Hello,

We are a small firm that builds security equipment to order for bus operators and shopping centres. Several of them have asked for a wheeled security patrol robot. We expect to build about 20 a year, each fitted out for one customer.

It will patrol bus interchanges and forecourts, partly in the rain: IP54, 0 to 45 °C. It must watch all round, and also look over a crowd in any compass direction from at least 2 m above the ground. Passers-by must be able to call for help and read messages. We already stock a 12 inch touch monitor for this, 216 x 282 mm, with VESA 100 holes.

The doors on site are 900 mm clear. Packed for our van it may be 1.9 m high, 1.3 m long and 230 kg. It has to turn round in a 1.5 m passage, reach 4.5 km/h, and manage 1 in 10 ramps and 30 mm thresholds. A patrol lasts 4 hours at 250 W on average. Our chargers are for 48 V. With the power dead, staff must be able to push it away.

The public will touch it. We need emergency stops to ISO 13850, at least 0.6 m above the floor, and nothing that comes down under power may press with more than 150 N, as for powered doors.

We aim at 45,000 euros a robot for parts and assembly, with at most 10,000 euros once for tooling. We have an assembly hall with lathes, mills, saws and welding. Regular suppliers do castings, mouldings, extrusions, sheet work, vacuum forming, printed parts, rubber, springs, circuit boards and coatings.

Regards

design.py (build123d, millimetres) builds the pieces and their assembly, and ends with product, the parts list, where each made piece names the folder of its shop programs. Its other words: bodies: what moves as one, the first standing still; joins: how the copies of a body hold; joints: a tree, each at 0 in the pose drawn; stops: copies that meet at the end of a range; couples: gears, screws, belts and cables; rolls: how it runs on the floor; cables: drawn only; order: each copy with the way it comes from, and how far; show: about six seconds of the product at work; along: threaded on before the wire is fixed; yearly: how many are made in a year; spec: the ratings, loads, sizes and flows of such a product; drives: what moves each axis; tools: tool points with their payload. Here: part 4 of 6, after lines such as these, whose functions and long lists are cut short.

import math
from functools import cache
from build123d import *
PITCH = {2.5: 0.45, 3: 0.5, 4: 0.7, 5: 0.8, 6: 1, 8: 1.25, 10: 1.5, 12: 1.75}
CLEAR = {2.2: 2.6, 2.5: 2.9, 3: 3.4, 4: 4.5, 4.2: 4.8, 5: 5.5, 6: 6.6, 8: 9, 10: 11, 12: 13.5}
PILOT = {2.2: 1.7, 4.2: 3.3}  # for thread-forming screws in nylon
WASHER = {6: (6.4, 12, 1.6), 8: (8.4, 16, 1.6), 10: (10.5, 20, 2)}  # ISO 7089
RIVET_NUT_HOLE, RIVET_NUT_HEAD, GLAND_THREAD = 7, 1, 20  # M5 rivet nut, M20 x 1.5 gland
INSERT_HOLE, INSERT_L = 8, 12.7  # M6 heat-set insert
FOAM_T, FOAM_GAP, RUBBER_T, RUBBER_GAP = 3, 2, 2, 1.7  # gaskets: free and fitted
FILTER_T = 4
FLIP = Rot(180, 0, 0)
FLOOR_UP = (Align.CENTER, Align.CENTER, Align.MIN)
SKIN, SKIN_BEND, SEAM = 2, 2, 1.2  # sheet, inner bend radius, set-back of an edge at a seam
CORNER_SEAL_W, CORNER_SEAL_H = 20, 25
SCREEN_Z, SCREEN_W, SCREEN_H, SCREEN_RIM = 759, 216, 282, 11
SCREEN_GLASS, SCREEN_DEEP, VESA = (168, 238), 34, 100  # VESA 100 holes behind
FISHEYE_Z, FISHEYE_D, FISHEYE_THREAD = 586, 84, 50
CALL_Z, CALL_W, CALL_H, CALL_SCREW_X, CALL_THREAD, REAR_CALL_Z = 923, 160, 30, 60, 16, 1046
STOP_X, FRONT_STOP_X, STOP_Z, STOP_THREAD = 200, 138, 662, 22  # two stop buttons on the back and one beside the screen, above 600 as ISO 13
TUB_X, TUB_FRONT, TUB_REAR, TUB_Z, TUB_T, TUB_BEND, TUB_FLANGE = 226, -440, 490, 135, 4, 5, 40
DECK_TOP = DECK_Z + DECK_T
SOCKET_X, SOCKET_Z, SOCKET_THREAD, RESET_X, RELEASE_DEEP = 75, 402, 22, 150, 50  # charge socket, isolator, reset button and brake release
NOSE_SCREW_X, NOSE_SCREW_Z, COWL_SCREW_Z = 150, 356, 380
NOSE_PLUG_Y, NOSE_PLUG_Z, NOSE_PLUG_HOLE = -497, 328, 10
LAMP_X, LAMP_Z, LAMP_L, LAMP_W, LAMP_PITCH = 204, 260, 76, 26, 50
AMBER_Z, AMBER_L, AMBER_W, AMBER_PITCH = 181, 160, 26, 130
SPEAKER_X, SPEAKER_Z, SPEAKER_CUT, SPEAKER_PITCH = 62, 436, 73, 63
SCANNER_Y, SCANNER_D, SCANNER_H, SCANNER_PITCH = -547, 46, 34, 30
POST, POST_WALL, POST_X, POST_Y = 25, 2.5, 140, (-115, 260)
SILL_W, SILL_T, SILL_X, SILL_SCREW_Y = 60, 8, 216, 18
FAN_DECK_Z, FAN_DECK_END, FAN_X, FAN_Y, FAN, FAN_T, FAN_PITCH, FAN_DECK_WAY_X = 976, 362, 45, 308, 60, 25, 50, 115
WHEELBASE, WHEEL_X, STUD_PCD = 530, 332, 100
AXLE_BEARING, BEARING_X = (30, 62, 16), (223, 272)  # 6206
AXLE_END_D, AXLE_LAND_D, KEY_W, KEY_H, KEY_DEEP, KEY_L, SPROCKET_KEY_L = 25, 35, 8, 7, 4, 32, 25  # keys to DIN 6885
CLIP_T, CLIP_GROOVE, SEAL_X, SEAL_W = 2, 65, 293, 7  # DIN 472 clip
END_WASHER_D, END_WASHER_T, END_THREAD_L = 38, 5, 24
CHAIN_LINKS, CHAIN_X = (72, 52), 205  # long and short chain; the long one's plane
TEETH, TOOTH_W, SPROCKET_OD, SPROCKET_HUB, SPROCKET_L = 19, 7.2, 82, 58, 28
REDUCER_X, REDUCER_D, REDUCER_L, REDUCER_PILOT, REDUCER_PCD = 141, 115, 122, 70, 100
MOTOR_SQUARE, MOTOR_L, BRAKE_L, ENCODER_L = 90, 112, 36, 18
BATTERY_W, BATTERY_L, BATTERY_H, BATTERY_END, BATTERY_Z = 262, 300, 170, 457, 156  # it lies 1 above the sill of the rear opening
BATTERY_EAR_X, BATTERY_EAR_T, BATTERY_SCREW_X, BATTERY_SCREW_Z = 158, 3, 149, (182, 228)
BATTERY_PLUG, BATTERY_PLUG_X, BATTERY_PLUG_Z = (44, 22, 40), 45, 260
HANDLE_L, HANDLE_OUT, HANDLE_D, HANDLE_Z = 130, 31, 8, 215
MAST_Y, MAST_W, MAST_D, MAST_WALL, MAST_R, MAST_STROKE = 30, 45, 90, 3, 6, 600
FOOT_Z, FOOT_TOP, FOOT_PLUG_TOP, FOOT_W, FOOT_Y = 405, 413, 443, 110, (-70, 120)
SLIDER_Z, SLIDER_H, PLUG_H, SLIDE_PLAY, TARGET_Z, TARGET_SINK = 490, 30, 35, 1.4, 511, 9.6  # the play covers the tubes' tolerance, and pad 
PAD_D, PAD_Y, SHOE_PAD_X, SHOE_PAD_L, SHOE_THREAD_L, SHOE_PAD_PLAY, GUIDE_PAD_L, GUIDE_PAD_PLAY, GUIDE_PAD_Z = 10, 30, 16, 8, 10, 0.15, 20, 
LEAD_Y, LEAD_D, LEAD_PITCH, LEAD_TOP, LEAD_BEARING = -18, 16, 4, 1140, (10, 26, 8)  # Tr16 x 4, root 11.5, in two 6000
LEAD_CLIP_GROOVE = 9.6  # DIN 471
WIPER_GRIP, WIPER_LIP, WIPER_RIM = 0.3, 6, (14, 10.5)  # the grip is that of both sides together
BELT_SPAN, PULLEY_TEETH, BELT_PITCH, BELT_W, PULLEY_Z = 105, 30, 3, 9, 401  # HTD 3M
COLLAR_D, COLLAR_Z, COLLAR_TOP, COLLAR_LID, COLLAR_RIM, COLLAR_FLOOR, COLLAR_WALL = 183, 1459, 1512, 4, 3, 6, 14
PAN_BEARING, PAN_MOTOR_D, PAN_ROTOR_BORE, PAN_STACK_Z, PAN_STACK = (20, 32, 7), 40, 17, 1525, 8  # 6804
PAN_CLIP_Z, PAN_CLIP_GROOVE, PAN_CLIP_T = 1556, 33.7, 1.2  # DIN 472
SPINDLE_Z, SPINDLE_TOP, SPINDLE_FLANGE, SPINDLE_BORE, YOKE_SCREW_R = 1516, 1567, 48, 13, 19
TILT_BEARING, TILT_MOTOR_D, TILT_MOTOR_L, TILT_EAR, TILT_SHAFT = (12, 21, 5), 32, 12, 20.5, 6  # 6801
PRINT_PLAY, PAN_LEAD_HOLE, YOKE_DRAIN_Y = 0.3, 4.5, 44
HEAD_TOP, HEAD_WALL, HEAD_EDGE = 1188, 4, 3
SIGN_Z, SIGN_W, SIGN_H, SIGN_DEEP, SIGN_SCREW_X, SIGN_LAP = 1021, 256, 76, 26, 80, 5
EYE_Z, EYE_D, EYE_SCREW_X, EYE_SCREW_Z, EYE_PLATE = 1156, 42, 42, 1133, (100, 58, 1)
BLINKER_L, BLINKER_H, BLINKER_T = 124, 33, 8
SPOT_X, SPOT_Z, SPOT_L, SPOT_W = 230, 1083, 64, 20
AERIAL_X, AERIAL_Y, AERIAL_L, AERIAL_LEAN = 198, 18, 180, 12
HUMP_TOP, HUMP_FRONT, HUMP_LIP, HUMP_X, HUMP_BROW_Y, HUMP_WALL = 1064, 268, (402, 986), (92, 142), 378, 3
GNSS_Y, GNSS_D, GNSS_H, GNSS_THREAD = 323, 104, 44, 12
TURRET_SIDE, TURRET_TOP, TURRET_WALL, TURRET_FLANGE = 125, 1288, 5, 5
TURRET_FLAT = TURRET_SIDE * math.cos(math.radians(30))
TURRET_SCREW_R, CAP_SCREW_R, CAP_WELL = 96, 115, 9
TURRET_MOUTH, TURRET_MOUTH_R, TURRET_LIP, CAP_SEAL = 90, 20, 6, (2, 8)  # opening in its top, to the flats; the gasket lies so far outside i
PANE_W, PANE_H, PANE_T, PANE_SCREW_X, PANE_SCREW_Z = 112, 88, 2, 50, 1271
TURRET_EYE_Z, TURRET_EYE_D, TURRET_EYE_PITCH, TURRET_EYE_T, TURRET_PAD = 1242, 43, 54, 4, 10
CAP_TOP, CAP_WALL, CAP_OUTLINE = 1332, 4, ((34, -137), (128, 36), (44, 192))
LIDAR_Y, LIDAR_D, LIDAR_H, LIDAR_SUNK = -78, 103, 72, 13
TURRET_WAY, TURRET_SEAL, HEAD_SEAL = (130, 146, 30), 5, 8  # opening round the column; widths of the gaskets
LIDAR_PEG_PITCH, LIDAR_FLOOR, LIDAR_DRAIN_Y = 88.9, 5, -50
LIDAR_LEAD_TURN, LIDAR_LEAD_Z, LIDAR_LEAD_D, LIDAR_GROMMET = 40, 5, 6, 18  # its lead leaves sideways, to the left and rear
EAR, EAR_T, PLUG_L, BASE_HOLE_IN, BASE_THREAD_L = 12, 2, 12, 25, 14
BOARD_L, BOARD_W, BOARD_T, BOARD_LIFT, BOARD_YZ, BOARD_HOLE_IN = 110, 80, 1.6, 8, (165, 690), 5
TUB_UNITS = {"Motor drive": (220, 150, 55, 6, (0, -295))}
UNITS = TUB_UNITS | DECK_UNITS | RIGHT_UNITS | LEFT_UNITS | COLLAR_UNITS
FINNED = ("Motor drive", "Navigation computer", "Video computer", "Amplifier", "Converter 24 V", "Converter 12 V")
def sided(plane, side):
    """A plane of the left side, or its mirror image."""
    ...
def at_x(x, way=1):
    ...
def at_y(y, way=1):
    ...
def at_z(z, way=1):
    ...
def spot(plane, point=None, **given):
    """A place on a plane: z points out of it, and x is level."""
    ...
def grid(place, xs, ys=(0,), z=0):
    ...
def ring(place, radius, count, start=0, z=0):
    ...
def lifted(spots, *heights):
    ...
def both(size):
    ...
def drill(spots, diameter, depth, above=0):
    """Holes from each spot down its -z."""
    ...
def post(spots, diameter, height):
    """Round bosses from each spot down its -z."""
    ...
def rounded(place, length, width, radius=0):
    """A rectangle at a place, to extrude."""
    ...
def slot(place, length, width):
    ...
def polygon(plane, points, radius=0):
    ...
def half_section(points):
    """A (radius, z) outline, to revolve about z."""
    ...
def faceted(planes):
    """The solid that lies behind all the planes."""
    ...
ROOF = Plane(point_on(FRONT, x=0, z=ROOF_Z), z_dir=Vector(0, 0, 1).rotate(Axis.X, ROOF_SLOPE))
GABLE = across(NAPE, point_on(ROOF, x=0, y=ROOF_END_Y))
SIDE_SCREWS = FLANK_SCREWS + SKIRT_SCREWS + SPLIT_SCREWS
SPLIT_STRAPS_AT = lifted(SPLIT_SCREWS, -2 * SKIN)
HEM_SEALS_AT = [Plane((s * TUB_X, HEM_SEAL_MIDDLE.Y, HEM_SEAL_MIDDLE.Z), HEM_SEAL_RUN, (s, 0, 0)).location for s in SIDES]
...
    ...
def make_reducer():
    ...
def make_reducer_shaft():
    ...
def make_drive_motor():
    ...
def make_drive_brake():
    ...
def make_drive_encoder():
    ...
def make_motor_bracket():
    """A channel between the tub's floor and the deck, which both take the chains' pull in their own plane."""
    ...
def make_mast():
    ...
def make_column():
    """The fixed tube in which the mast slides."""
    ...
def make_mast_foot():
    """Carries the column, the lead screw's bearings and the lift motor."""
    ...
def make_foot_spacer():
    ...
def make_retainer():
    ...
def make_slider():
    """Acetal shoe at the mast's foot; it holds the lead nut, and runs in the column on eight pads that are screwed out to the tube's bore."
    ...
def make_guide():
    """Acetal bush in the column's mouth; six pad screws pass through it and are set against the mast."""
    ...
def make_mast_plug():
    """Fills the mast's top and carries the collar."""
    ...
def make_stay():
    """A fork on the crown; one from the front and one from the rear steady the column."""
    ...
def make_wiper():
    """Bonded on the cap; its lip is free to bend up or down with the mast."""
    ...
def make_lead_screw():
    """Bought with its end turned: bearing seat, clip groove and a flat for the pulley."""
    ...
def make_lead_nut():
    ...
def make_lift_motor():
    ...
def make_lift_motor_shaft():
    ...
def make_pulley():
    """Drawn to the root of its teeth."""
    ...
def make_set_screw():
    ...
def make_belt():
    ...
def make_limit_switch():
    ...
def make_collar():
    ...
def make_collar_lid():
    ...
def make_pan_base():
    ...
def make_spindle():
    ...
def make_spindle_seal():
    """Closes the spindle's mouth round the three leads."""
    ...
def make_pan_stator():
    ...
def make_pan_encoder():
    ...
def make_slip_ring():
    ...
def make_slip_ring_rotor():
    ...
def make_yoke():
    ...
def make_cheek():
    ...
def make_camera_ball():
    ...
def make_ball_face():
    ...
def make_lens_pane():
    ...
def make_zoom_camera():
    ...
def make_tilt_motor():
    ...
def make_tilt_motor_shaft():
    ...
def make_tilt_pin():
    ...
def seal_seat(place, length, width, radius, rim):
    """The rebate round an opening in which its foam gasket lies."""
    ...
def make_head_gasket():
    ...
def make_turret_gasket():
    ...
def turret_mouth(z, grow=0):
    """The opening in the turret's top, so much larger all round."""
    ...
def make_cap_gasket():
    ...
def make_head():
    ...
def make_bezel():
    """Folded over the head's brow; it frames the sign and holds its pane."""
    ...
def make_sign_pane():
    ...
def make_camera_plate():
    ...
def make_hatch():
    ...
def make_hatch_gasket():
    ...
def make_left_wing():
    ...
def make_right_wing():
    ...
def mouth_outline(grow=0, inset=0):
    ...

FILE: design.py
def make_hump():
    """Sits over the shoulder's vent and carries the satellite antenna."""
    walls = [at_z(HUMP_TOP), at_z(HUMP_LIP[1], -1), at_y(HUMP_FRONT, -1), HUMP_BACK, HUMP_SIDE, sided(HUMP_SIDE, -1)]
    with BuildPart() as room:
        add(faceted([p.offset(-HUMP_WALL) for p in walls]))
        drill(HUMP_SCREWS, 12, 40)  # bosses
    with BuildPart() as hump:
        add(faceted(walls))
        fillet(hump.edges(), 2)
        add(room.part, mode=Mode.SUBTRACT)
        add(faceted([ROOF, GABLE]), mode=Mode.SUBTRACT)
        extrude(mouth_outline(), -HUMP_WALL - 0.5, mode=Mode.SUBTRACT)
        drill(HUMP_SCREWS, PILOT[4.2], 15)
        drill([GNSS_AT], GNSS_THREAD + 0.4, HUMP_WALL + 1)
        drill(CALLS_AT[1:], CALL_THREAD + 0.4, HUMP_WALL + 1)
    return hump.part


def make_vent_filter():
    with BuildPart() as pad:
        extrude(mouth_outline(2.5, HUMP_WALL), -FILTER_T)
    return pad.part


def make_turret():
    with BuildPart() as turret:
        with BuildSketch(Plane(MAST_AT).offset(HEAD_TOP)) as outline:
            RegularPolygon(TURRET_SIDE, 6)
            fillet(outline.vertices(), 4)
        extrude(amount=TURRET_TOP - HEAD_TOP)
        with BuildSketch(Plane(MAST_AT).offset(HEAD_TOP + TURRET_FLANGE)):
            RegularPolygon(TURRET_FLAT - TURRET_WALL, 6, major_radius=False)
            with PolarLocations(CAP_SCREW_R, 6):
                Circle(8, mode=Mode.SUBTRACT)  # corner posts
        extrude(amount=TURRET_TOP - TURRET_LIP - HEAD_TOP - TURRET_FLANGE, mode=Mode.SUBTRACT)
        extrude(MAST_AT * turret_mouth(TURRET_TOP), -TURRET_LIP, mode=Mode.SUBTRACT)
        extrude(MAST_AT * turret_mouth(TURRET_TOP, CAP_SEAL[1] + 1), -FOAM_GAP, mode=Mode.SUBTRACT)
        post(PANE_SCREWS, 8, 10)
        extrude(rounded(MAST_AT * Pos(0, 0, HEAD_TOP), *TURRET_WAY), TURRET_FLANGE, mode=Mode.SUBTRACT)
        extrude(seal_seat(MAST_AT * Pos(0, 0, HEAD_TOP), *TURRET_WAY, TURRET_SEAL), FOAM_GAP, mode=Mode.SUBTRACT)
        for face, eye in zip(TURRET_FACES, TURRET_EYES):
            extrude(rounded(eye, TURRET_EYE_PITCH + 12, TURRET_EYE_D + 8, 4), TURRET_PAD + 1)
            extrude(rounded(face, PANE_W + 0.6, PANE_H + 0.6, 3), -PANE_T, mode=Mode.SUBTRACT)
        drill(TURRET_EYES, TURRET_EYE_D + 0.5, 1, TURRET_PAD + TURRET_WALL)
        drill(TURRET_EYE_SCREWS, CLEAR[3], TURRET_PAD)
        drill(TURRET_EYE_SCREWS, 6.2, 0, TURRET_WALL)
        drill(PANE_SCREWS, PILOT[2.2], 8)
        drill(TURRET_SCREWS, CLEAR[4.2], TURRET_FLANGE)
        drill(CAP_SCREWS, PILOT[4.2], 16)
    return turret.part


@cache
def make_turret_pane():
    """Smoked acrylic that passes infrared, bedded all round in clear silicone."""
    with BuildPart() as pane:
        extrude(rounded(Pos(), PANE_W, PANE_H, 3), -PANE_T)
        drill(PANE_HOLES, CLEAR[2.5], PANE_T)  # with play, as acrylic grows in the sun
    return pane.part


def make_cap():
    """Its screws, and the lidar's screw and drain, all lie outside the gasket."""
    height = CAP_TOP - TURRET_TOP
    outline = polygon(Plane.XY.offset(TURRET_TOP), [*CAP_OUTLINE, *((-x, y) for x, y in CAP_OUTLINE[::-1])], 6)
    with BuildPart() as room:
        extrude(MAST_AT * turret_mouth(TURRET_TOP), height - CAP_WALL)
        with BuildSketch(Plane.XY.offset(TURRET_TOP + CAP_WALL)):
            add(Pos(0, 0, -TURRET_TOP) * outline)
            offset(amount=-CAP_WALL)
        extrude(amount=height - 2 * CAP_WALL)
        drill([LIDAR_AT], LIDAR_D + 6, LIDAR_FLOOR, LIDAR_SUNK)
        drill([LIDAR_AT], 20, height)
        drill([LIDAR_DRAIN], 9, height)
        drill(CAP_SCREWS, 20, CAP_WALL, height)
        extrude(rounded(LIDAR_GROMMET_AT * Pos(-2, 0, -LIDAR_FLOOR), LIDAR_GROMMET + 4, LIDAR_GROMMET + 6), LIDAR_FLOOR + LIDAR_SUNK, mode=Mode.SUBTRACT)
    with BuildPart() as cap:
        extrude(outline, height)
        fillet(cap.edges().group_by(Axis.Z)[-1], 2)
        add(room.part, mode=Mode.SUBTRACT)
        drill([LIDAR_AT], LIDAR_D + 1, 0, LIDAR_SUNK)
        post(grid(LIDAR_AT, both(LIDAR_PEG_PITCH / 2), z=4), 4 - PRINT_PLAY, 5)  # pegs clock the lidar
        drill([LIDAR_DRAIN], 3.5, height)
        drill([LIDAR_AT], CLEAR[6], LIDAR_FLOOR)
        drill([LIDAR_WASHER], 13.5, 0, height)
        extrude(rounded(LIDAR_GROMMET_AT * Pos(-2, 0), LIDAR_GROMMET + 4, LIDAR_GROMMET), LIDAR_SUNK, mode=Mode.SUBTRACT)  # notch for the lead, whose plug drops through it
        extrude(rounded(LIDAR_GROMMET_AT * Pos(1.5, 0), LIDAR_GROMMET - 3, LIDAR_GROMMET), -LIDAR_FLOOR, mode=Mode.SUBTRACT)
        extrude(rounded(WIPER_AT, MAST_W + 2 * WIPER_LIP, MAST_D + 2 * WIPER_LIP, MAST_R + WIPER_LIP), -CAP_WALL, mode=Mode.SUBTRACT)
        drill(CAP_SCREWS, CLEAR[4.2], CAP_WALL)
        drill(CAP_SCREWS, CAP_WELL, 0, height)
    return cap.part


def make_lidar_grommet():
    with BuildPart() as grommet:
        Box(LIDAR_GROMMET, LIDAR_GROMMET, LIDAR_SUNK, align=FLOOR_UP)
        drill([spot(at_x(LIDAR_GROMMET / 2), y=0, z=LIDAR_LEAD_Z)], LIDAR_LEAD_D, LIDAR_GROMMET)
    return grommet.part


# ---- Bought units, to their outside sizes ----

@cache
def make_unit(name):
    """A case with two ears or a tapped base, and a row of plugs on its -y side."""
    length, width, height, screw, _ = UNITS[name]
    with BuildPart() as unit:
        extrude(rounded(Pos(), length, width, 3), height)
        if name in TUB_UNITS:
            drill(unit_holes(name), screw, TUB_T + BASE_THREAD_L)
        else:
            extrude(rounded(Pos(), length + 2 * EAR + 2, width, 3), EAR_T)
            drill(unit_holes(name), CLEAR[screw], EAR_T)
        if name in FINNED:
            with Locations((0, 0, height)), GridLocations(10, 1, length // 10 - 1, 1):
                Box(6, width, height / 2.5, mode=Mode.SUBTRACT)
        with Locations((0, -width / 2 - PLUG_L / 2, height / 2)), GridLocations(length / 4, 1, 3, 1):
            Box(length / 6, PLUG_L, min(14, height / 2))
    return unit.part


def make_battery():
    """Handle, plugs and fixing ears are all at the end that faces the door."""
    end = spot(at_y(BATTERY_END), x=0, z=HANDLE_Z)
    with BuildPart() as battery:
        extrude(rounded(Pos(0, BATTERY_END - BATTERY_L / 2, BATTERY_Z), BATTERY_W, BATTERY_L, 3), BATTERY_H)
        extrude(rounded(spot(at_y(BATTERY_END), x=0, z=sum(BATTERY_SCREW_Z) / 2), 2 * BATTERY_EAR_X, BATTERY_SCREW_Z[1] - BATTERY_SCREW_Z[0] + 24, 5), -BATTERY_EAR_T)
        drill(BATTERY_SCREWS, 7.5, BATTERY_EAR_T)
        post(grid(end, both(HANDLE_L / 2), z=HANDLE_OUT - 1), HANDLE_D - 1, HANDLE_OUT)
        extrude(rounded(end * Pos(0, 0, HANDLE_OUT), HANDLE_L + 12, HANDLE_D + 4, 5), -HANDLE_D / 2)
        with Locations(*grid(Pos(0, BATTERY_END + BATTERY_PLUG[1] / 2, BATTERY_PLUG_Z), both(BATTERY_PLUG_X))):
            Box(*BATTERY_PLUG, align=FLOOR_UP)
    return battery.part


def make_lamp_board():
    with BuildPart() as board:
        extrude(rounded(Pos(), BOARD_L, BOARD_W, 3), BOARD_T)
        drill(BOARD_HOLES, 3.2, BOARD_T)
    return board.part


def make_screen():
    with BuildPart() as screen:
        extrude(rounded(Pos(), SCREEN_W, SCREEN_H, 6), 3)
        chamfer(screen.edges().group_by(Axis.Z)[-1], 1)
        extrude(rounded(Pos(), SCREEN_W - 2 * SCREEN_RIM, SCREEN_H - 2 * SCREEN_RIM, 4), -SCREEN_DEEP)
        extrude(rounded(Pos(0, 0, 3), *(v + 3 for v in SCREEN_GLASS)), -2, mode=Mode.SUBTRACT)
        drill(grid(Pos(0, 0, -SCREEN_DEEP) * FLIP, both(VESA / 2), both(VESA / 2)), 4, 8)
    return screen.part


def make_screen_glass():
    with BuildPart() as glass:
        extrude(rounded(Pos(0, 0, 1), *SCREEN_GLASS), 1.8)
    return glass.part


def lens_dome(rim, rim_height, diameter, height):
    """A flat rim with a dome in it, standing on z = 0."""
    with BuildPart() as part:
        with BuildSketch(Plane.XZ):
            with BuildLine():
                Polyline((0, height), (0, 0), (rim / 2, 0), (rim / 2, rim_height - 1.5), (rim / 2 - 1.5, rim_height), (diameter / 2, rim_height))
                TangentArc((0, height), (diameter / 2, rim_height), tangent=(1, 0))
            make_face()
        revolve(axis=Axis.Z)
    return part.part


def make_fisheye():
    with BuildPart() as camera:
        add(lens_dome(FISHEYE_D, 7, FISHEYE_D - 14, 24))
        post([Pos()], FISHEYE_THREAD, 14)
        post([Pos()], FISHEYE_THREAD - 6, 40)
    return camera.part


def make_eye():
    with BuildPart() as camera:
        add(lens_dome(EYE_D, 4, EYE_D - 18, 12))
        post([Pos()], EYE_D, 30)
        extrude(rounded(Pos(0, -5, -HEAD_WALL), 2 * EYE_SCREW_X + 14, 54, 4), -4)
        drill(grid(Pos(0, EYE_SCREW_Z - EYE_Z), both(EYE_SCREW_X)), 4, 10)
    return camera.part


@cache
def make_turret_camera():
    with BuildPart() as camera:
        extrude(rounded(Pos(), TURRET_EYE_PITCH + 9, TURRET_EYE_D + 3, 3), -TURRET_EYE_T)
        extrude(rounded(Pos(), 38, 38, 2), -15)
        add(lens_dome(18, 10.5, 12, 12))
        add(make_ring(15, 18, TURRET_PAD + TURRET_WALL - PANE_T))  # lies on the pane, and keeps the lamps' light out of the lens
        drill(grid(Pos(), both(TURRET_EYE_PITCH / 2)), 3, TURRET_EYE_T)
    return camera.part


@cache
def make_infrared_ring():
    with BuildPart() as lamps:
        add(make_ring(18.2, TURRET_EYE_D, 10.5))
        post(ring(Pos(), 15.5, 12, 0, 12), 5.5, 3)
    return lamps.part


def make_lidar():
    r = LIDAR_D / 2
    with BuildPart() as lidar:
        revolve(half_section([(0, 0), (r, 0), (r, 15), (r - 4, 15), (r - 4, LIDAR_H - 13), (r, LIDAR_H - 13), (r, LIDAR_H - 3), (r - 3, LIDAR_H), (0, LIDAR_H)]), Axis.Z)
        drill([FLIP], 6, 9)
        drill(grid(FLIP, both(LIDAR_PEG_PITCH / 2)), 4, 5)
    return lidar.part


def make_scanner():
    with BuildPart() as scanner:
        revolve(half_section([(0, 0), (SCANNER_D / 2, 0), (SCANNER_D / 2, 9), (SCANNER_D / 2 - 3, 10), (SCANNER_D / 2 - 5, SCANNER_H), (0, SCANNER_H)]), Axis.Z)
        drill(grid(FLIP, both(SCANNER_PITCH / 2)), 3, 7)
    return scanner.part


def make_sign():
    """A lamp matrix, with a groove between its rows and columns."""
    with BuildPart() as sign:
        extrude(rounded(Pos(), SIGN_W, SIGN_H, 2), 14)
        with Locations((0, 0, 14)):
            with GridLocations(16, 1, 15, 1):
                Box(1, SIGN_H, 1, mode=Mode.SUBTRACT)
            with GridLocations(1, 15, 1, 4):
                Box(SIGN_W, 1, 1, mode=Mode.SUBTRACT)
        drill(grid(FLIP, both(SIGN_SCREW_X)), 4, 10)
    return sign.part


@cache
def make_lamp(length, width, height, pitch=0):
    """An oval lens with a row of emitters standing out of its face; tapped from behind if it has a pitch."""
    with BuildPart() as lamp:
        extrude(slot(Pos(), length, width), height - 1.5)
        fillet(lamp.edges().group_by(Axis.Z)[-1], height / 3)
        post(grid(Pos(0, 0, height), [14 * (k - (length // 17 - 1) / 2) for k in range(length // 17)]), 9, 2)
        if pitch:
            drill(grid(FLIP, both(pitch / 2)), 4, 9)
    return lamp.part


@cache
def make_blinker():
    with BuildPart() as lamp:
        extrude(rounded(Pos(), BLINKER_L, BLINKER_H, 3), BLINKER_T)
        fillet(lamp.edges().group_by(Axis.Z)[-1], 2)
    return lamp.part


@cache
def make_aerial():
    with BuildPart() as aerial:
        revolve(half_section([(0, -10), (3, -10), (3, 0), (14, 0), (13, 14), (6, 26), (0, 26)]), Axis.Z)
        with BuildPart(mode=Mode.PRIVATE) as whip:
            revolve(half_section([(0, 0), (3.2, 0), (3.2, 0.4 * AERIAL_L), (6, 0.43 * AERIAL_L), (6, AERIAL_L + 3), (4, AERIAL_L + 5), (0, AERIAL_L + 5)]), Axis.Z)
        with Locations(Pos(0, 0, 22) * Rot(AERIAL_LEAN, 0, 0)):
            add(whip.part)
    return aerial.part


def make_gnss():
    with BuildPart() as antenna:
        Cylinder(GNSS_D / 2, GNSS_H, align=FLOOR_UP)
        fillet(antenna.edges().sort_by(Axis.Z)[-1], 7)
        post([Pos()], GNSS_THREAD, 9)
    return antenna.part


@cache
def make_panel_unit(collar, collar_height, thread, deep, recess=0):
    """A button, switch or socket that a nut holds in a round hole."""
    with BuildPart() as unit:
        Cylinder(collar / 2, collar_height, align=FLOOR_UP)
        chamfer(unit.edges().sort_by(Axis.Z)[-1], 1)
        post([Pos()], thread, 13)
        post([Pos()], thread - 3, deep)
        if recess:
            drill([Pos(0, 0, collar_height)], collar - 8, recess)
    return unit.part


def make_charge_socket():
    with BuildPart() as socket:
        add(make_panel_unit(34, 12, SOCKET_THREAD, 36))
        post([Pos(0, 0, 16)], 36, 4)  # its cap, shut
        extrude(rounded(Pos(0, 19, 4), 14, 8, 2), 12)  # and the cap's sprung hinge
    return socket.part


@cache
def make_stop_head():
    with BuildPart() as head:
        post([Pos(0, 0, 11)], 20, 5)
        with Locations((0, 0, 11)):
            add(lens_dome(40, 8, 35, 13))
    return head.part


def make_release_handle():
    with BuildPart() as handle:
        post([Pos(0, 0, 20)], 10, 14)
        extrude(slot(Pos(0, 0, 20), 64, 14), 9)
        fillet(handle.edges().group_by(Axis.Z)[-1], 3)
    return handle.part


@cache
def make_speaker():
    with BuildPart() as speaker:
        extrude(rounded(Pos(), 78, 78, 8), 1)
        revolve(half_section([(0, 0), (SPEAKER_CUT / 2 - 1, 0), (22, -20), (25, -20), (25, -34), (0, -34)]), Axis.Z)
        revolve(half_section([(0, 1), (33, 1), (10, -13), (0, -9)]), Axis.Z, mode=Mode.SUBTRACT)
        drill(grid(Pos(0, 0, 1), both(SPEAKER_PITCH / 2), both(SPEAKER_PITCH / 2)), 4, 1)
    return speaker.part


@cache
def make_fan():
    with BuildPart() as fan:
        extrude(rounded(Pos(), FAN, FAN, 4), FAN_T)
        add(make_ring(26, FAN - 3, FAN_T), mode=Mode.SUBTRACT)
        with Locations(*(s * Rot(35, 0, 0) for s in ring(Pos(), FAN / 3 + 0.5, 7, 0, FAN_T / 2))):
            Box(FAN / 3 - 1, 1.2, FAN_T - 6)
        drill(grid(Pos(0, 0, FAN_T), both(FAN_PITCH / 2), both(FAN_PITCH / 2)), 4.3, FAN_T)
    return fan.part


if __name__ == "__main__":
    assembly = Compound(children=[
        # Chassis
        Location() * make_tub(),  # Tub-1
        *[at * make_end_wall() for at in END_WALLS_AT],  # End wall
        Location() * make_battery_tray(),  # Battery tray-1
        *[at * make_eye_bolt() for at in TOW_EYES],  # Tow eye
        *[at * make_lock_nut(12, 18, 14.4) for at in TOW_NUTS],  # Tow eye nut
        Location() * make_deck(),  # Deck-1
        *[at * make_cap_screw(6, 12) for at in DECK_SCREWS],  # Deck screw
        *[at * make_end_gasket() for at in END_DOORS_AT],  # End gasket
        *[at * make_end_door() for at in lifted(END_DOORS_AT, RUBBER_GAP)],  # End door
        *[at * make_chain_gasket() for at in CHAIN_DOORS_AT],  # Chain gasket
        *[at * make_chain_door() for at in lifted(CHAIN_DOORS_AT, RUBBER_GAP)],  # Chain door
        *[at * make_button_screw(4, 8) for at in END_DOOR_SCREWS + CHAIN_DOOR_SCREWS],  # Door screw
        *[at * make_clinch_nut(4) for at in CLINCH_NUTS[4]],  # Clinch nut M4
        *[at * make_clinch_nut(5) for at in CLINCH_NUTS[5]],  # Clinch nut M5
        *[at * make_clinch_nut(6) for at in CLINCH_NUTS[6]],  # Clinch nut M6
        *[at * make_grommet() for at in GROMMETS_AT],  # Grommet
        *[at * make_hem_seal() for at in HEM_SEALS_AT],  # Hem seal
        Location() * make_corner_seal(1),  # Left corner seal-1
        Location() * make_corner_seal(-1),  # Right corner seal-1
        # Axles and wheels
        *[at * make_axle_housing() for at in HOUSINGS_AT],  # Axle housing
        *[at * make_square_neck_bolt() for at in HOUSING_SCREWS],  # Housing screw
        *[at * make_ring(*WASHER[8]) for at in HOUSING_WASHERS],  # Housing washer
        *[at * make_lock_nut(8, 13, 9.2) for at in HOUSING_NUTS],  # Housing nut
        *[at * make_bearing_outer(*AXLE_BEARING) for at in lifted(AXLES_AT, *BEARING_X)],  # Axle bearing outer ring
        *[at * make_bearing_inner(*AXLE_BEARING) for at in lifted(AXLES_AT, *BEARING_X)],  # Axle bearing inner ring
        *[at * make_outer_sleeve() for at in lifted(AXLES_AT, BEARING_X[0] + AXLE_BEARING[2] + 0.1)],  # Outer sleeve
        *[at * make_inner_sleeve() for at in lifted(AXLES_AT, BEARING_X[0] + AXLE_BEARING[2])],  # Inner sleeve
        *[at * make_circlip(54, CLIP_GROOVE, CLIP_T) for at in lifted(AXLES_AT, LAND_X)],  # Housing circlip
        *[at * make_seal() for at in lifted(AXLES_AT, SEAL_X)],  # Axle seal
        *[at * make_axle() for at in AXLES_AT],  # Axle
        *[at * Pos(SEAT_R - KEY_DEEP, 0, AXLE_KEYS_X[1]) * make_key(KEY_L) for at in AXLES_AT],  # Hub key
        *[at * make_key(SPROCKET_KEY_L) for at in SPROCKET_KEYS],  # Sprocket key
        *[at * make_sprocket_spacer() for at in AXLE_SPACERS],  # Sprocket spacer
        *[at * make_sprocket() for at in AXLE_SPROCKETS + MOTOR_SPROCKETS],  # Sprocket
        *[at * make_end_washer() for at in END_WASHERS],  # End washer
        *[at * make_button_screw(10, 25) for at in lifted(END_WASHERS, END_WASHER_T)],  # End screw
        *[at * make_hub() for at in AXLES_AT],  # Hub
        *[at * make_cap_screw(12, 30) for at in STUDS_AT],  # Wheel stud
        *[at * make_rim() for at in lifted(AXLES_AT, WHEEL_X)],  # Rim
        *[at * make_tyre() for at in lifted(AXLES_AT, WHEEL_X)],  # Tyre
        *[at * make_nut(12, 18, 10.8) for at in WHEEL_NUTS],  # Wheel nut
        # Wheel drives
        *[turn * make_motor_bracket() for turn in HALF_TURNS],  # Motor bracket
        *[at * make_button_screw(8, 25) for at in BRACKET_SCREWS],  # Bracket screw
        *[at * make_ring(*WASHER[8]) for at in BRACKET_WASHERS],  # Bracket washer
        *[at * make_lock_nut(8, 13, 9.2) for at in BRACKET_NUTS],  # Bracket nut

        *[at * make_flange_bolt() for at in BRACKET_TOP_SCREWS],  # Bracket top screw
        *[at * make_reducer() for at in MOTORS_AT],  # Reducer
        *[at * make_reducer_shaft() for at in MOTORS_AT],  # Reducer shaft
        *[at * make_drive_motor() for at in lifted(MOTORS_AT, MOTOR_X)],  # Drive motor
        *[at * make_drive_brake() for at in lifted(MOTORS_AT, MOTOR_X - MOTOR_L)],  # Drive brake
        *[at * make_drive_encoder() for at in lifted(MOTORS_AT, MOTOR_X - MOTOR_L - BRAKE_L)],  # Drive encoder
        *[at * make_ring(*WASHER[10]) for at in REDUCER_WASHERS],  # Reducer washer
        *[at * make_hex_screw(10, 25, 16, 6.4) for at in REDUCER_SCREWS],  # Reducer screw
        *[at * Pos(0, 0, CHAIN_X) * Rot(0, 0, CHAIN_ANGLE[0]) * make_chain(0) for at in MOTORS_AT],  # Long chain
        *[at * Pos(0, 0, CHAIN_X - SPROCKET_L) * Rot(0, 0, CHAIN_ANGLE[1]) * make_chain(1) for at in MOTORS_AT],  # Short chain
        # Supply and control
        Location() * make_battery(),  # Battery-1
        *[at * make_cap_screw(6, 12) for at in BATTERY_SCREWS],  # Battery screw
        unit_at("Motor drive") * make_unit("Motor drive"),  # Motor drive-1
        *[at * make_button_screw(6, 16) for at in TUB_UNIT_SCREWS],  # Tub unit screw
        unit_at("Contactor") * make_unit("Contactor"),  # Contactor-1
        unit_at("Main fuse") * make_unit("Main fuse"),  # Main fuse-1
        unit_at("Fuse block") * make_unit("Fuse block"),  # Fuse block-1
        unit_at("Charge relay") * make_unit("Charge relay"),  # Charge relay-1
        unit_at("Safety relay") * make_unit("Safety relay"),  # Safety relay-1
        unit_at("Inertial unit") * make_unit("Inertial unit"),  # Inertial unit-1
        *[at * make_cap_screw(4, 8) for at in DECK_UNIT_SCREWS],  # Deck unit screw
        CHARGE_AT * make_charge_socket(),  # Charge socket-1
        ISOLATOR_AT * make_panel_unit(40, 16, SOCKET_THREAD, 46, 3),  # Isolator-1
        RELEASE_AT * make_panel_unit(30, 6, SOCKET_THREAD, RELEASE_DEEP),  # Brake release-1
        RELEASE_AT * make_release_handle(),  # Brake release handle-1
        RESET_AT * make_panel_unit(19, 3, CALL_THREAD, 26),  # Reset button-1
        *[at * make_panel_unit(30, 6, STOP_THREAD, 44) for at in STOPS_AT],  # Stop button
        *[at * make_stop_head() for at in STOPS_AT],  # Stop button head
        *[at * make_nut(SOCKET_THREAD, 27, 5) for at in SOCKET_NUTS],  # Panel nut
        unit_at("Navigation computer") * make_unit("Navigation computer"),  # Navigation computer-1
        unit_at("Video computer") * make_unit("Video computer"),  # Video computer-1
        unit_at("Router") * make_unit("Router"),  # Router-1
        unit_at("Network switch") * make_unit("Network switch"),  # Network switch-1
        unit_at("Amplifier") * make_unit("Amplifier"),  # Amplifier-1
        unit_at("Lift drive") * make_unit("Lift drive"),  # Lift drive-1
        unit_at("Converter 24 V") * make_unit("Converter 24 V"),  # Converter 24 V-1
        unit_at("Converter 12 V") * make_unit("Converter 12 V"),  # Converter 12 V-1
        unit_at("Branch fuses") * make_unit("Branch fuses"),  # Branch fuses-1
        unit_at("Lidar interface") * make_unit("Lidar interface"),  # Lidar interface-1
        *[at * make_cap_screw(4, 6) for at in RACK_UNIT_SCREWS],  # Rack unit screw
        BOARD_AT * make_lamp_board(),  # Lamp board-1
        *[at * make_ring(3.2, 6, BOARD_LIFT) for at in BOARD_SPACERS],  # Board spacer
        *[at * make_cap_screw(3, 14) for at in BOARD_SCREWS],  # Board screw
        # Upper frame
        *[Pos(0, y, DECK_TOP) * make_sill() for y in POST_Y],  # Sill
        *[Pos(x, POST_Y[0], DECK_TOP + SILL_T) * make_front_post() for x in both(POST_X)],  # Front post
        *[Pos(x, POST_Y[1], DECK_TOP + SILL_T) * make_rear_post() for x in both(POST_X)],  # Rear post
        Location() * make_crown(),  # Crown-1
        Location() * make_fan_deck(),  # Fan deck-1
        *[at * make_cap_screw(6, 20) for at in SILL_SCREWS],  # Sill screw
        Location() * make_left_rack(),  # Left rack-1
        Location() * make_right_rack(),  # Right rack-1
        *[at * make_rivet_nut() for at in RIVET_NUTS],  # Rivet nut
        *[at * make_cap_screw(5, 20) for at in RACK_SCREWS],  # Rack screw
        *[at * make_fan() for at in FANS_AT],  # Fan
        *[at * make_cap_screw(4, 30) for at in FAN_SCREWS],  # Fan screw
        Location() * make_fan_duct(),  # Fan duct-1
        *[at * make_tapping_screw(4.2, 13) for at in DUCT_SCREWS],  # Duct screw
        DUCT_MOUTH * make_duct_gasket(),  # Duct gasket-1
        Location() * make_bulkhead(),  # Bulkhead-1
        *[at * make_cap_screw(6, 10) for at in BULKHEAD_SCREWS],  # Bulkhead screw
        *[at * make_sleeve_grommet() for at in SLEEVE_GROMMETS],  # Sleeve grommet
        *[at * make_sealing_grommet() for at in SEALING_GROMMETS],  # Sealing grommet
        *[at * make_speaker() for at in SPEAKERS_AT],  # Loudspeaker
        *[at * make_button_screw(3, 5) for at in SPEAKER_SCREWS],  # Loudspeaker screw
        # Shell
        SCREEN_AT * make_front_panel(),  # Front panel-1
        Location() * make_left_panel(),  # Left panel-1
        Location() * make_right_panel(),  # Right panel-1
        BACK_AT * make_rear_panel(),  # Rear panel-1
        INLET_AT * Pos(0, 0, -SKIN) * make_inlet_filter(),  # Inlet filter-1
        *[at * make_skirt_strap() for at in SPLIT_STRAPS_AT],  # Skirt strap
        Location() * make_shoulder(),  # Shoulder-1
        Location() * make_brow_strap(),  # Brow strap-1
        *[at * make_roof_strip() for at in ROOF_STRIPS_AT],  # Roof strip
        *[at * make_button_screw(5, 8) for at in SIDE_SCREWS],  # Side screw
        *[at * make_button_screw(5, 8) for at in BROW_SCREWS + CHIN_SCREWS],  # Front screw
        BROW_MIDDLE_SCREW * make_button_screw(3, 5),  # Brow screw-1
        *[at * make_button_screw(5, 8) for at in NAPE_SCREWS + TAIL_SCREWS],  # Rear screw
        SCREEN_AT * make_screen_gasket(),  # Screen gasket-1
        MONITOR_AT * make_screen(),  # Screen-1
        MONITOR_AT * make_screen_glass(),  # Screen glass-1
        MONITOR_AT * make_screen_clamp(),  # Screen clamp-1
        *[at * make_cap_screw(4, 8) for at in VESA_SCREWS],  # Screen screw
        FISHEYE_AT * make_fisheye(),  # Fisheye camera-1
        FISHEYE_NUT * make_nut(FISHEYE_THREAD, 60, 6),  # Fisheye nut-1
        CALL_AT * make_call_plate(),  # Call plate-1
        *[at * make_button_screw(4, 8) for at in CALL_SCREWS],  # Call plate screw
        *[at * make_panel_unit(19, 3, CALL_THREAD, 26) for at in CALLS_AT],  # Call button
        *[at * make_nut(CALL_THREAD, 19, 3) for at in BUTTON_NUTS],  # Call button nut
        Location() * make_hump(),  # Hump-1
        *[at * make_tapping_screw(4.2, 13) for at in HUMP_SCREWS],  # Hump screw
        Location() * make_vent_filter(),  # Vent filter-1
        GNSS_AT * make_gnss(),  # Satellite antenna-1
        GNSS_NUT * make_nut(GNSS_THREAD, 18, 6),  # Satellite antenna nut-1
        # Nose
        Location() * make_nose(),  # Nose-1
        Location() * make_cowl(),  # Cowl-1
        *[Pos(x, 0) * make_nose_link() for x in both(NOSE_SCREW_X)],  # Nose link
        *[at * make_button_screw(5, 8) for at in NOSE_SIDE_SCREWS + NOSE_CORNER_SCREWS],  # Nose screw
        *[at * make_button_screw(5, 8) for at in NOSE_LINK_SCREWS + COWL_SCREWS],  # Link screw
        *[at * make_blanking_plug(NOSE_PLUG_HOLE, 5, 14) for at in NOSE_PLUGS],  # Nose plug
        LAMPS_AT[0] * make_lamp(LAMP_L, LAMP_W, 12, LAMP_PITCH),  # Blue lamp-1
        LAMPS_AT[1] * make_lamp(LAMP_L, LAMP_W, 12, LAMP_PITCH),  # Red lamp-1
        AMBER_AT * make_lamp(AMBER_L, AMBER_W, 12, AMBER_PITCH),  # Amber lamp-1
        *[at * make_cap_screw(4, 10) for at in LAMP_SCREWS],  # Lamp screw
        SCANNER_AT * make_scanner(),  # Scanner-1
        *[at * make_cap_screw(3, 8) for at in SCANNER_SCREWS],  # Scanner screw
        Location() * make_scanner_hood(),  # Scanner hood-1
        *[at * make_tapping_screw(4.2, 13) for at in HOOD_SCREWS],  # Hood screw
        # Head
        Location() * make_head(),  # Head-1
        ROOF_HATCH_AT * make_head_gasket(),  # Head gasket-1
        *[at * make_insert() for at in HEAD_INSERTS],  # Head insert
        *[at * make_cap_screw(6, 16) for at in HEAD_SCREWS],  # Head screw
        SIGN_AT * Pos(0, 0, -SIGN_DEEP) * make_sign(),  # Text sign-1
        *[at * make_cap_screw(4, 12) for at in SIGN_SCREWS],  # Sign screw
        SIGN_AT * make_sign_pane(),  # Sign pane-1
        Location() * make_bezel(),  # Bezel-1
        *[at * make_tapping_screw(4.2, 13) for at in BEZEL_SCREWS],  # Bezel screw
        EYE_AT * make_eye(),  # Head camera-1
        Location() * make_camera_plate(),  # Camera plate-1
        *[at * make_button_screw(4, 10) for at in EYE_SCREWS],  # Head camera screw
        Location() * make_hatch(),  # Hatch-1
        Location() * make_hatch_gasket(),  # Hatch gasket-1
        *[at * make_tapping_screw(4.2, 13) for at in HATCH_SCREWS],  # Hatch screw
        Location() * make_left_wing(),  # Left wing-1
        Location() * make_right_wing(),  # Right wing-1
        *[at * make_tapping_screw(4.2, 19) for at in WING_SCREWS],  # Wing screw
        *[at * make_blinker() for at in BLINKERS_AT],  # Blinker
        *[at * make_lamp(SPOT_L, SPOT_W, 7) for at in SPOTS_AT],  # Spot lamp
        *[at * make_aerial() for at in AERIALS_AT],  # Aerial
        *[at * make_nut(6, 10, 3.2) for at in AERIAL_NUTS],  # Aerial nut
        # Turret
        Location() * make_turret(),  # Turret-1
        MAST_AT * Pos(0, 0, HEAD_TOP) * make_turret_gasket(),  # Turret gasket-1
        *[at * make_tapping_screw(4.2, 16) for at in TURRET_SCREWS],  # Turret screw
        *[at * make_turret_camera() for at in TURRET_EYES],  # Turret camera
        *[at * make_infrared_ring() for at in TURRET_EYES],  # Infrared ring
        *[at * make_cap_screw(3, 14) for at in TURRET_EYE_SCREWS],  # Turret camera screw
        *[at * make_turret_pane() for at in TURRET_FACES],  # Turret pane
        *[at * make_tapping_screw(2.2, 6.5) for at in PANE_SCREWS],  # Pane screw
        MAST_AT * Pos(0, 0, TURRET_TOP - FOAM_GAP) * make_cap_gasket(),  # Cap gasket-1
        Location() * make_cap(),  # Cap-1
        *[at * make_tapping_screw(4.2, 13) for at in CAP_SCREWS],  # Cap screw
        *[at * make_blanking_plug(CAP_WELL, 6) for at in CAP_PLUGS],  # Cap plug
        WIPER_AT * make_wiper(),  # Wiper-1
        LIDAR_GROMMET_AT * make_lidar_grommet(),  # Lidar grommet-1
        LIDAR_AT * make_lidar(),  # Lidar-1
        LIDAR_AT * Pos(0, 0, 15) * make_ring(LIDAR_D - 8, LIDAR_D - 2, LIDAR_H - 28),  # Lidar window-1
        LIDAR_WASHER * make_ring(*WASHER[6]),  # Lidar washer-1
        LIDAR_SCREW * make_cap_screw(6, 14),  # Lidar screw-1
        # Mast
        Location() * make_mast_foot(),  # Mast foot-1
        *[at * make_foot_spacer() for at in FOOT_SPACERS],  # Foot spacer
        *[at * make_cap_screw(6, 60) for at in FOOT_SCREWS],  # Foot screw
        *[at * make_bearing_outer(*LEAD_BEARING) for at in LEAD_BEARINGS],  # Lead bearing outer ring
        *[at * make_bearing_inner(*LEAD_BEARING) for at in LEAD_BEARINGS],  # Lead bearing inner ring
        LEAD_AT * Pos(0, 0, FOOT_PLUG_TOP) * make_retainer(),  # Retainer-1
        *[at * make_cap_screw(4, 10) for at in RETAINER_SCREWS],  # Retainer screw
        LEAD_AT * make_lead_screw(),  # Lead screw-1
        LEAD_AT * Pos(0, 0, LEAD_SEAT - 1) * make_circlip(LEAD_CLIP_GROOVE, 13.2, 1),  # Lead circlip-1
        LEAD_AT * Pos(0, 0, SLIDER_Z) * make_lead_nut(),  # Lead nut-1
        *[at * make_cap_screw(5, 20) for at in NUT_SCREWS],  # Lead nut screw
        LIFT_MOTOR_AT * make_lift_motor(),  # Lift motor-1
        LIFT_MOTOR_AT * make_lift_motor_shaft(),  # Lift motor shaft-1
        *[at * make_button_screw(4, 10) for at in LIFT_MOTOR_SCREWS],  # Lift motor screw
        *[at * make_pulley() for at in PULLEYS_AT],  # Pulley
        *[at * make_set_screw() for at in SET_SCREWS],  # Set screw
        LEAD_AT * Pos(0, BELT_SPAN / 2, PULLEY_Z - 13.85) * Rot(0, 0, 90) * make_belt(),  # Belt-1
        Location() * make_column(),  # Column-1
        *[at * make_button_screw(6, 16) for at in COLUMN_SCREWS],  # Column screw
        *[at * make_cap_screw(5, 10) for at in STOP_SCREWS],  # Stop screw
        *[at * make_limit_switch() for at in LIMITS_AT],  # Limit switch
        *[at * make_nut(8, 13, 4) for at in LIMITS_AT],  # Limit switch nut
        Location() * make_guide(),  # Guide-1
        *[at * make_cap_screw(4, 14) for at in GUIDE_SCREWS],  # Guide screw
        *[at * make_pad_screw(GUIDE_PAD_L) for at in GUIDE_PADS],  # Guide pad
        *[at * make_nut(PAD_D, 16, 5) for at in PAD_NUTS],  # Guide pad nut
        *[STAY_AT * turn * make_stay() for turn in (Rot(0, 0, 0), FLIP)],  # Stay
        *[at * make_cap_screw(6, 12) for at in STAY_SCREWS],  # Stay screw
        Location() * make_slider(),  # Slider-1
        *[at * make_pad_screw(SHOE_PAD_L) for at in SHOE_PADS],  # Slider pad
        TARGET_AT * Pos(0, 0, -0.3) * make_sunk_screw(4, 10),  # Target screw-1
        Location() * make_mast(),  # Mast-1
        *[at * make_button_screw(5, 16) for at in SLIDER_SCREWS + PLUG_SCREWS],  # Mast screw
        Location() * make_mast_plug(),  # Mast plug-1
        *[at * make_gland() for at in GLANDS_AT],  # Gland
        # Collar and pan-tilt camera
        MAST_AT * make_collar(),  # Collar-1
        *[at * make_cap_screw(5, 16) for at in COLLAR_SCREWS],  # Collar screw
        unit_at("Camera drive") * make_unit("Camera drive"),  # Camera drive-1
        *[at * make_cap_screw(4, 8) for at in unit_screws("Camera drive")],  # Camera drive screw
        MAST_AT * make_collar_lid(),  # Collar lid-1
        *[at * make_sunk_screw(4, 12) for at in LID_SCREWS],  # Lid screw
        *[at * make_ring(2.5, PAN_LEAD_HOLE, COLLAR_LID) for at in LEAD_SLEEVES],  # Lead sleeve
        MAST_AT * make_pan_base(),  # Pan base-1
        *[at * make_cap_screw(4, 12) for at in PAN_SCREWS],  # Pan base screw
        *[at * make_bearing_outer(*PAN_BEARING) for at in PAN_BEARINGS],  # Pan bearing outer ring
        *[at * make_bearing_inner(*PAN_BEARING) for at in PAN_BEARINGS],  # Pan bearing inner ring
        MAST_AT * Pos(0, 0, PAN_CLIP_Z) * make_circlip(27.5, PAN_CLIP_GROOVE, PAN_CLIP_T),  # Pan circlip-1
        PAN_AT * make_spindle(),  # Spindle-1
        PAN_AT * Pos(0, 0, SPINDLE_TOP) * make_spindle_seal(),  # Spindle seal-1
        PAN_AT * Pos(0, 0, PAN_SEAT - 1.2) * make_circlip(19, 23.6, 1.2),  # Spindle circlip-1
        MAST_AT * Pos(0, 0, PAN_STACK_Z) * make_pan_stator(),  # Pan stator-1
        PAN_AT * Pos(0, 0, PAN_STACK_Z) * make_ring(PAN_ROTOR_BORE, 27, PAN_STACK),  # Pan rotor-1
        PAN_AT * Pos(0, 0, SPINDLE_Z) * make_ring(PAN_ROTOR_BORE, 25, 3),  # Pan encoder ring-1
        MAST_AT * Pos(0, 0, COLLAR_TOP) * make_pan_encoder(),  # Pan encoder-1
        SLIP_RING_AT * make_slip_ring(),  # Slip ring-1
        SLIP_RING_AT * make_slip_ring_rotor(),  # Slip ring rotor-1
        *[at * make_cap_screw(3, 5) for at in SLIP_SCREWS],  # Slip ring screw
        TILT_AT * make_yoke(),  # Yoke-1
        *[TILT_AT * at * make_cap_screw(3, 10) for at in YOKE_SCREWS],  # Yoke screw
        *[TILT_AT * turn * make_cheek() for turn in HALF_TURNS],  # Cheek
        *[TILT_AT * at * make_tapping_screw(2.2, 6.5) for at in CHEEK_SCREWS],  # Cheek screw
        TILT_AT * TILT_MOTOR_AT * make_tilt_motor(),  # Tilt motor-1
        TILT_AT * TILT_SHAFT_AT * make_tilt_motor_shaft(),  # Tilt motor shaft-1
        TILT_AT * TILT_GRUB_AT * make_tapping_screw(2.2, 9.5),  # Tilt shaft screw-1
        *[TILT_AT * at * make_tapping_screw(2.2, 6.5) for at in TILT_MOTOR_SCREWS],  # Tilt motor screw
        TILT_AT * TILT_PIN_AT * Pos(0, 0, -TILT_BEARING[2]) * make_bearing_outer(*TILT_BEARING),  # Tilt bearing outer ring-1
        TILT_AT * TILT_PIN_AT * Pos(0, 0, -TILT_BEARING[2]) * make_bearing_inner(*TILT_BEARING),  # Tilt bearing inner ring-1
        TILT_AT * TILT_PIN_AT * make_tilt_pin(),  # Tilt pin-1
        TILT_AT * make_camera_ball(),  # Camera ball-1
        TILT_AT * make_zoom_camera(),  # Zoom camera-1
        *[TILT_AT * at * make_cap_screw(3, 8) for at in BLOCK_SCREWS],  # Zoom camera screw
        TILT_AT * make_ball_face(),  # Ball face-1
        *[TILT_AT * at * make_tapping_screw(2.2, 6.5) for at in FACE_SCREWS],  # Ball face screw
        TILT_AT * LENS_PANE_AT * make_lens_pane(),  # Lens pane-1
    ])


# ---- The product ----

def xyz(v):
    return [round(c, 4) for c in Vector(v.position if isinstance(v, Location) else v)]


def out_of(place, way=(0, 0, 1)):
    """A direction of a place, in the product's frame."""
    return xyz((place * Pos(way)).position - place.position)


def named(name, *numbers):
    """Copies by their numbers, counted from 0."""
    return [f"{name}-{k + 1}" for n in numbers for k in (n if isinstance(n, range) else [n])]


def share(name, count, k):
    """The k-th lot of so many copies."""
    return named(name, range(count * k, count * (k + 1)))


def made(folder, material, finish):
    return {"folder": folder, "material": material, "finish": finish}


def bought(name, finish, grams, material="ABS", threads=(), **more):
    return {"bought": name, "finish": finish, "grams": grams, "material": material, "threads": list(threads), **more}


def thread(spots, d, depth, male=False, pitch=None):
    return [{"male": male, "d": d, "pitch": pitch or PITCH[d], "from": xyz(s), "to": xyz(s * Pos(0, 0, -depth))} for s in spots]


def panel_nut(d, pitch, height, grams):
    return bought(f"panel nut M{d} x {pitch}", "nickel", grams, "brass C360", thread([Pos(0, 0, height)], d, height, pitch=pitch))


def base_threads(name):
    return thread(lifted(unit_holes(name), -TUB_T), UNITS[name][3], BASE_THREAD_L)


def lamp(name, finish, grams, pitch):
    return bought(name, finish, grams, "PC", thread(grid(FLIP, both(pitch / 2)), 4, 9))


ALU_SHEET, ALU, STEEL, NYLON, ACETAL = "aluminium 5052-H32", "aluminium 6061-T6", "mild steel S235", "PA12", "acetal (POM)"
RUBBER, FOAM = "rubber EPDM", "foam"
WHITE, BLACK, GREY, BLACK_PLASTIC = "white paint", "black paint", "#2b2d33 paint", "black plastic"
GEAR_MOTOR = "brushless servo gear motor 48 V 1000 W, 67 rpm 122 N m at the output of its planetary gearbox 45:1, with encoder and, on the motor, a spring brake of 2 N m with release lever"
WHEEL = "wheel 16 x 6.50-8, turf tyre on steel rim, 4 x 100"
LEAD_SET = "lead screw Tr16 x 4 with flanged bronze nut, end machined"

LIFT_MOTOR = "planetary gear motor 42 mm 24 V 50 W 450 rpm 0.8 N m, with encoder"
PAN_MOTOR = "frameless motor 40 x 8, 12 V 6 W 0.06 N m"
TILT_MOTOR = "geared servo motor 32 mm 12 V 3 W 0.3 N m, with encoder"
SLIP_RING = "capsule slip ring 12.4 mm, 12 ways of 2 A, for Ethernet"
SCREEN = "touch monitor 12 inch 12 V 12 W, VESA 100"
LIDAR = "lidar, 16 channels, 103 mm, 12 V 8 W, with a fixed lead and M12 plug"
TURRET_CAMERA = "camera module with infrared ring, PoE 802.3af, 3 W"
STOP_BUTTON = "emergency stop button 22 mm, low head, 2 break contacts, 24 V 6 A"
BRAKE_RELEASE = "pull handle 22 mm with twist lock, two Bowden cables and a break contact"
PANEL_THREAD = thread([Pos()], SOCKET_THREAD, 13, True, 1.5)

PIECES = {
    "Tub": made("tub", STEEL, BLACK), "End wall": made("end_wall", STEEL, BLACK), "Deck": made("deck", STEEL, BLACK), "Battery tray": made("battery_tray", STEEL, BLACK),
    "End door": made("end_door", ALU_SHEET, BLACK), "Chain door": made("chain_door", ALU_SHEET, BLACK),
    **{name: made(name.lower().replace(" ", "_"), RUBBER, "black rubber") for name in ("End gasket", "Chain gasket", "Hatch gasket", "Roof strip", "Wiper")},
    **{name: made(name.lower().replace(" ", "_"), FOAM, "black rubber") for name in ("Screen gasket", "Head gasket", "Turret gasket", "Cap gasket", "Duct gasket")},  # closed-cell EPDM, self-adhesive
    "Axle housing": made("axle_housing", ALU, "black anodised"), "Outer sleeve": made("outer_sleeve", ALU, "aluminium"),
    "Inner sleeve": made("inner_sleeve", STEEL, "blackened steel"), "Axle": made("axle", "alloy steel 42CrMo4", "blackened steel"), "Sprocket spacer": made("sprocket_spacer", STEEL, "blackened steel"),
    "Hub": made("hub", STEEL, "blackened steel"), "End washer": made("end_washer", STEEL, "blackened steel"),  # zinc with a black passivation
    "Motor bracket": made("motor_bracket", STEEL, BLACK), "Lamp board": made("lamp_board", "FR4", "green plastic"),
    "Sill": made("sill", STEEL, BLACK), "Front post": made("front_post", STEEL, BLACK), "Rear post": made("rear_post", STEEL, BLACK),
    "Crown": made("crown", STEEL, BLACK), "Fan deck": made("fan_deck", STEEL, BLACK), "Bulkhead": made("bulkhead", STEEL, BLACK),
    "Left rack": made("left_rack", ALU_SHEET, "aluminium"), "Right rack": made("right_rack", ALU_SHEET, "aluminium"),
    "Front panel": made("front_panel", ALU_SHEET, WHITE), "Left panel": made("left_panel", ALU_SHEET, WHITE), "Right panel": made("right_panel", ALU_SHEET, WHITE),
    "Rear panel": made("rear_panel", ALU_SHEET, WHITE), "Shoulder": made("shoulder", ALU_SHEET, WHITE), "Brow strap": made("brow_strap", ALU_SHEET, "aluminium"),
    "Screen clamp": made("screen_clamp", ALU_SHEET, "aluminium"), "Call plate": made("call_plate", ALU_SHEET, WHITE),
    "Hump": made("hump", NYLON, WHITE), "Fan duct": made("fan_duct", NYLON, "white plastic"), "Skirt strap": made("skirt_strap", ALU_SHEET, "aluminium"),
    "Vent filter": made("vent_filter", FOAM, BLACK_PLASTIC), "Inlet filter": made("inlet_filter", FOAM, BLACK_PLASTIC),  # open-cell
    "Nose": made("nose", ALU_SHEET, BLACK), "Cowl": made("cowl", ALU_SHEET, BLACK), "Nose link": made("nose_link", STEEL, BLACK), "Scanner hood": made("scanner_hood", NYLON, BLACK),
    "Head": made("head", NYLON, GREY), "Sign pane": made("sign_pane", "acrylic", "dark red clear"), "Bezel": made("bezel", ALU_SHEET, BLACK), "Hatch": made("hatch", ALU_SHEET, GREY),
    "Camera plate": made("camera_plate", ALU_SHEET, GREY), "Left wing": made("left_wing", NYLON, GREY), "Right wing": made("right_wing", NYLON, GREY),
    "Turret": made("turret", NYLON, GREY), "Turret pane": made("turret_pane", "acrylic", "dark grey clear"), "Cap": made("cap", NYLON, GREY),
    "Mast foot": made("mast_foot", ALU, "aluminium"), "Foot spacer": made("foot_spacer", ALU, "aluminium"), "Retainer": made("retainer", STEEL, "zinc steel"),
    "Column": made("column", ALU, "black anodised"), "Guide": made("guide", ACETAL, BLACK_PLASTIC), "Stay": made("stay", STEEL, "zinc steel"),
    "Slider": made("slider", ACETAL, BLACK_PLASTIC), "Mast": made("mast", ALU, "black anodised"), "Mast plug": made("mast_plug", ALU, "aluminium"),
    "Collar": made("collar", ALU, GREY), "Collar lid": made("collar_lid", ALU_SHEET, GREY), "Pan base": made("pan_base", ALU, GREY), "Spindle": made("spindle", ALU, "aluminium"),
    "Yoke": made("yoke", NYLON, GREY), "Cheek": made("cheek", NYLON, GREY), "Tilt pin": made("tilt_pin", ALU, "aluminium"),
    "Camera ball": made("camera_ball", NYLON, BLACK), "Ball face": made("ball_face", NYLON, BLACK), "Lens pane": made("lens_pane", "acrylic", "clear"),

    "Rim": bought(WHEEL, BLACK, 2400, STEEL), "Tyre": bought(WHEEL, "black rubber", 3600, "rubber"),
    "Axle bearing outer ring": bought("ball bearing 6206-2RS", "steel", 135, "bearing steel 100Cr6"), "Axle bearing inner ring": bought("ball bearing 6206-2RS", "steel", 65, "bearing steel 100Cr6"),
    "Housing circlip": bought("internal circlip DIN 472 62 x 2", "blackened steel", 11, "spring steel", flexible=True),
    "Axle seal": bought("shaft seal 35 x 62 x 7", "black rubber", 20, "rubber NBR"), "Hub key": bought("parallel key DIN 6885 A 8 x 7 x 32", "steel", 13, "steel C45"),
    "Sprocket key": bought("parallel key DIN 6885 A 8 x 7 x 25", "steel", 10, "steel C45"),
    "Sprocket": bought("sprocket 08B-1, 19 teeth, bore 25 with keyway", "steel", 560, "steel C45"),
    "Long chain": bought("roller chain 08B-1, 72 links", "blackened steel", 630, "steel C45"), "Short chain": bought("roller chain 08B-1, 52 links", "blackened steel", 455, "steel C45"),
    "Reducer": bought(GEAR_MOTOR, "aluminium", 5800, "steel C45", thread(ring(Pos(), REDUCER_PCD / 2, 4, 45, REDUCER_X), 10, 18)),
    "Reducer shaft": bought(GEAR_MOTOR, "steel", 600, "alloy steel 42CrMo4", thread([Pos(0, 0, SPROCKET_OUT - 0.5)], 10, END_THREAD_L)),
    "Drive motor": bought(GEAR_MOTOR, BLACK, 3400, ALU), "Drive brake": bought(GEAR_MOTOR, "steel", 900, "steel C45"), "Drive encoder": bought(GEAR_MOTOR, BLACK_PLASTIC, 90),
    "Grommet": bought("rubber grommet 34 x 40 x 3", "black rubber", 6, RUBBER), "Sleeve grommet": bought("flanged rubber grommet 16 x 20 x 6", "black rubber", 1.8, RUBBER),
    "Lead sleeve": bought("rubber cable sleeve 2.5 x 4.5 x 4", "black rubber", 0.1, RUBBER), "Sealing grommet": bought("slit sealing grommet 20 x 6 for three 3 mm leads", "black rubber", 3.2, RUBBER),
    "Hem seal": bought("hollow D seal 10 x 14, self-adhesive, cut to length", "black rubber", 65, RUBBER), "Lidar grommet": bought("split cable grommet 18 x 18 x 13 for 6 mm", "black rubber", 4, RUBBER),
    **{name: bought(f"closed-cell foam strip {CORNER_SEAL_W} x {CORNER_SEAL_H}, self-adhesive, cut to length", "black rubber", 6, FOAM) for name in ("Left corner seal", "Right corner seal")},
    "Spindle seal": bought("slit sealing insert 13 x 8 for three 2 mm leads", "black rubber", 1.2, RUBBER),
    "Cap plug": bought("rubber blanking plug 9 mm", "black rubber", 0.5, RUBBER), "Nose plug": bought("rubber blanking plug 10 mm with head", "black rubber", 0.7, RUBBER),
    "Gland": bought("split cable gland M20 x 1.5 for two 4 mm leads", BLACK_PLASTIC, 12, "PA6", thread([Pos()], GLAND_THREAD, 9, True, 1.5)),
    "Housing screw": bought("cup square bolt ISO 8678 M8 x 30, 8.8", "zinc steel", 17, "bolt steel 23MnB4", thread([Pos(0, 0, -8)], 8, 22, True)),
    "Bracket top screw": bought("hex flange bolt M8 x 16, class 8.8, zinc plated, DIN 6921", "zinc steel", 16, "bolt steel 23MnB4", thread([Pos(0, 0, -2.5)], 8, 13.5, True)),
    "Tow eye": bought("eye bolt DIN 580 M12", "zinc steel", 170, STEEL, thread([Pos()], 12, 20.5, True)),
    "Head insert": bought("heat-set insert M6 x 12.7 for an 8.0 hole", "brass", 2.8, "brass C360", thread([Pos()], 6, INSERT_L)),
    **{name: bought(f"acetal grub screw M{PAD_D} x {length}, flat point", "white plastic", round(0.1 * length, 1), ACETAL, thread([Pos()], PAD_D, length, True))
       for name, length in (("Guide pad", GUIDE_PAD_L), ("Slider pad", SHOE_PAD_L))},
    "Rivet nut": bought("blind rivet nut M5, flat head, sheet 0.5-3, steel", "zinc steel", 2, STEEL, thread([Pos(0, 0, -6.5)], 5, 5.5)),  # drawn without the bulge that setting makes
    "Battery": bought("lithium iron phosphate battery 48 V 30 Ah, with protection board and thermistor, 60 A, and a charge port fused at 20 A", "blue paint", 17000, STEEL),
    "Motor drive": bought("two-channel brushless servo drive 48 V 2 x 25 A, peak 40 A, CAN, with brake outputs and safe torque off", "aluminium", 1800, ALU, base_threads("Motor drive")),
    "Contactor": bought("DC contactor 48 V 100 A with precharge, coil 24 V", BLACK_PLASTIC, 400), "Main fuse": bought("fuse 60 A 80 V in holder", BLACK_PLASTIC, 90),
    "Fuse block": bought("fuse block with 2 blade fuses 58 V 15 A and a negative bar", BLACK_PLASTIC, 120),
    "Branch fuses": bought("fuse box with two banks of 6 blade fuses 32 V, 2 to 5 A, and a negative bar", BLACK_PLASTIC, 150),
    "Charge relay": bought("two-pole charge relay 58 V 30 A, closed by the charger's pilot, with a break contact", BLACK_PLASTIC, 180),
    "Lidar interface": bought("interface box of the lidar, 12 V and Ethernet", BLACK_PLASTIC, 50),
    "Brake release": bought(BRAKE_RELEASE, "nickel", 150, "brass C360", PANEL_THREAD), "Brake release handle": bought(BRAKE_RELEASE, "yellow plastic", 20),
    "Safety relay": bought("two-channel safety relay 24 V with timed contacts and monitored reset", "yellow plastic", 220), "Inertial unit": bought("inertial measuring unit 12 V 0.5 W, CAN", "orange paint", 70, ALU),
    "Charge socket": bought("charge socket 22 mm 58 V 15 A, with pilot contact and sprung cap", BLACK_PLASTIC, 45, threads=PANEL_THREAD), "Isolator": bought("key isolator switch 22 mm 48 V 100 A", "red plastic", 110, threads=PANEL_THREAD),
    "Stop button": bought(STOP_BUTTON, "yellow plastic", 45, threads=PANEL_THREAD), "Stop button head": bought(STOP_BUTTON, "red plastic", 15),
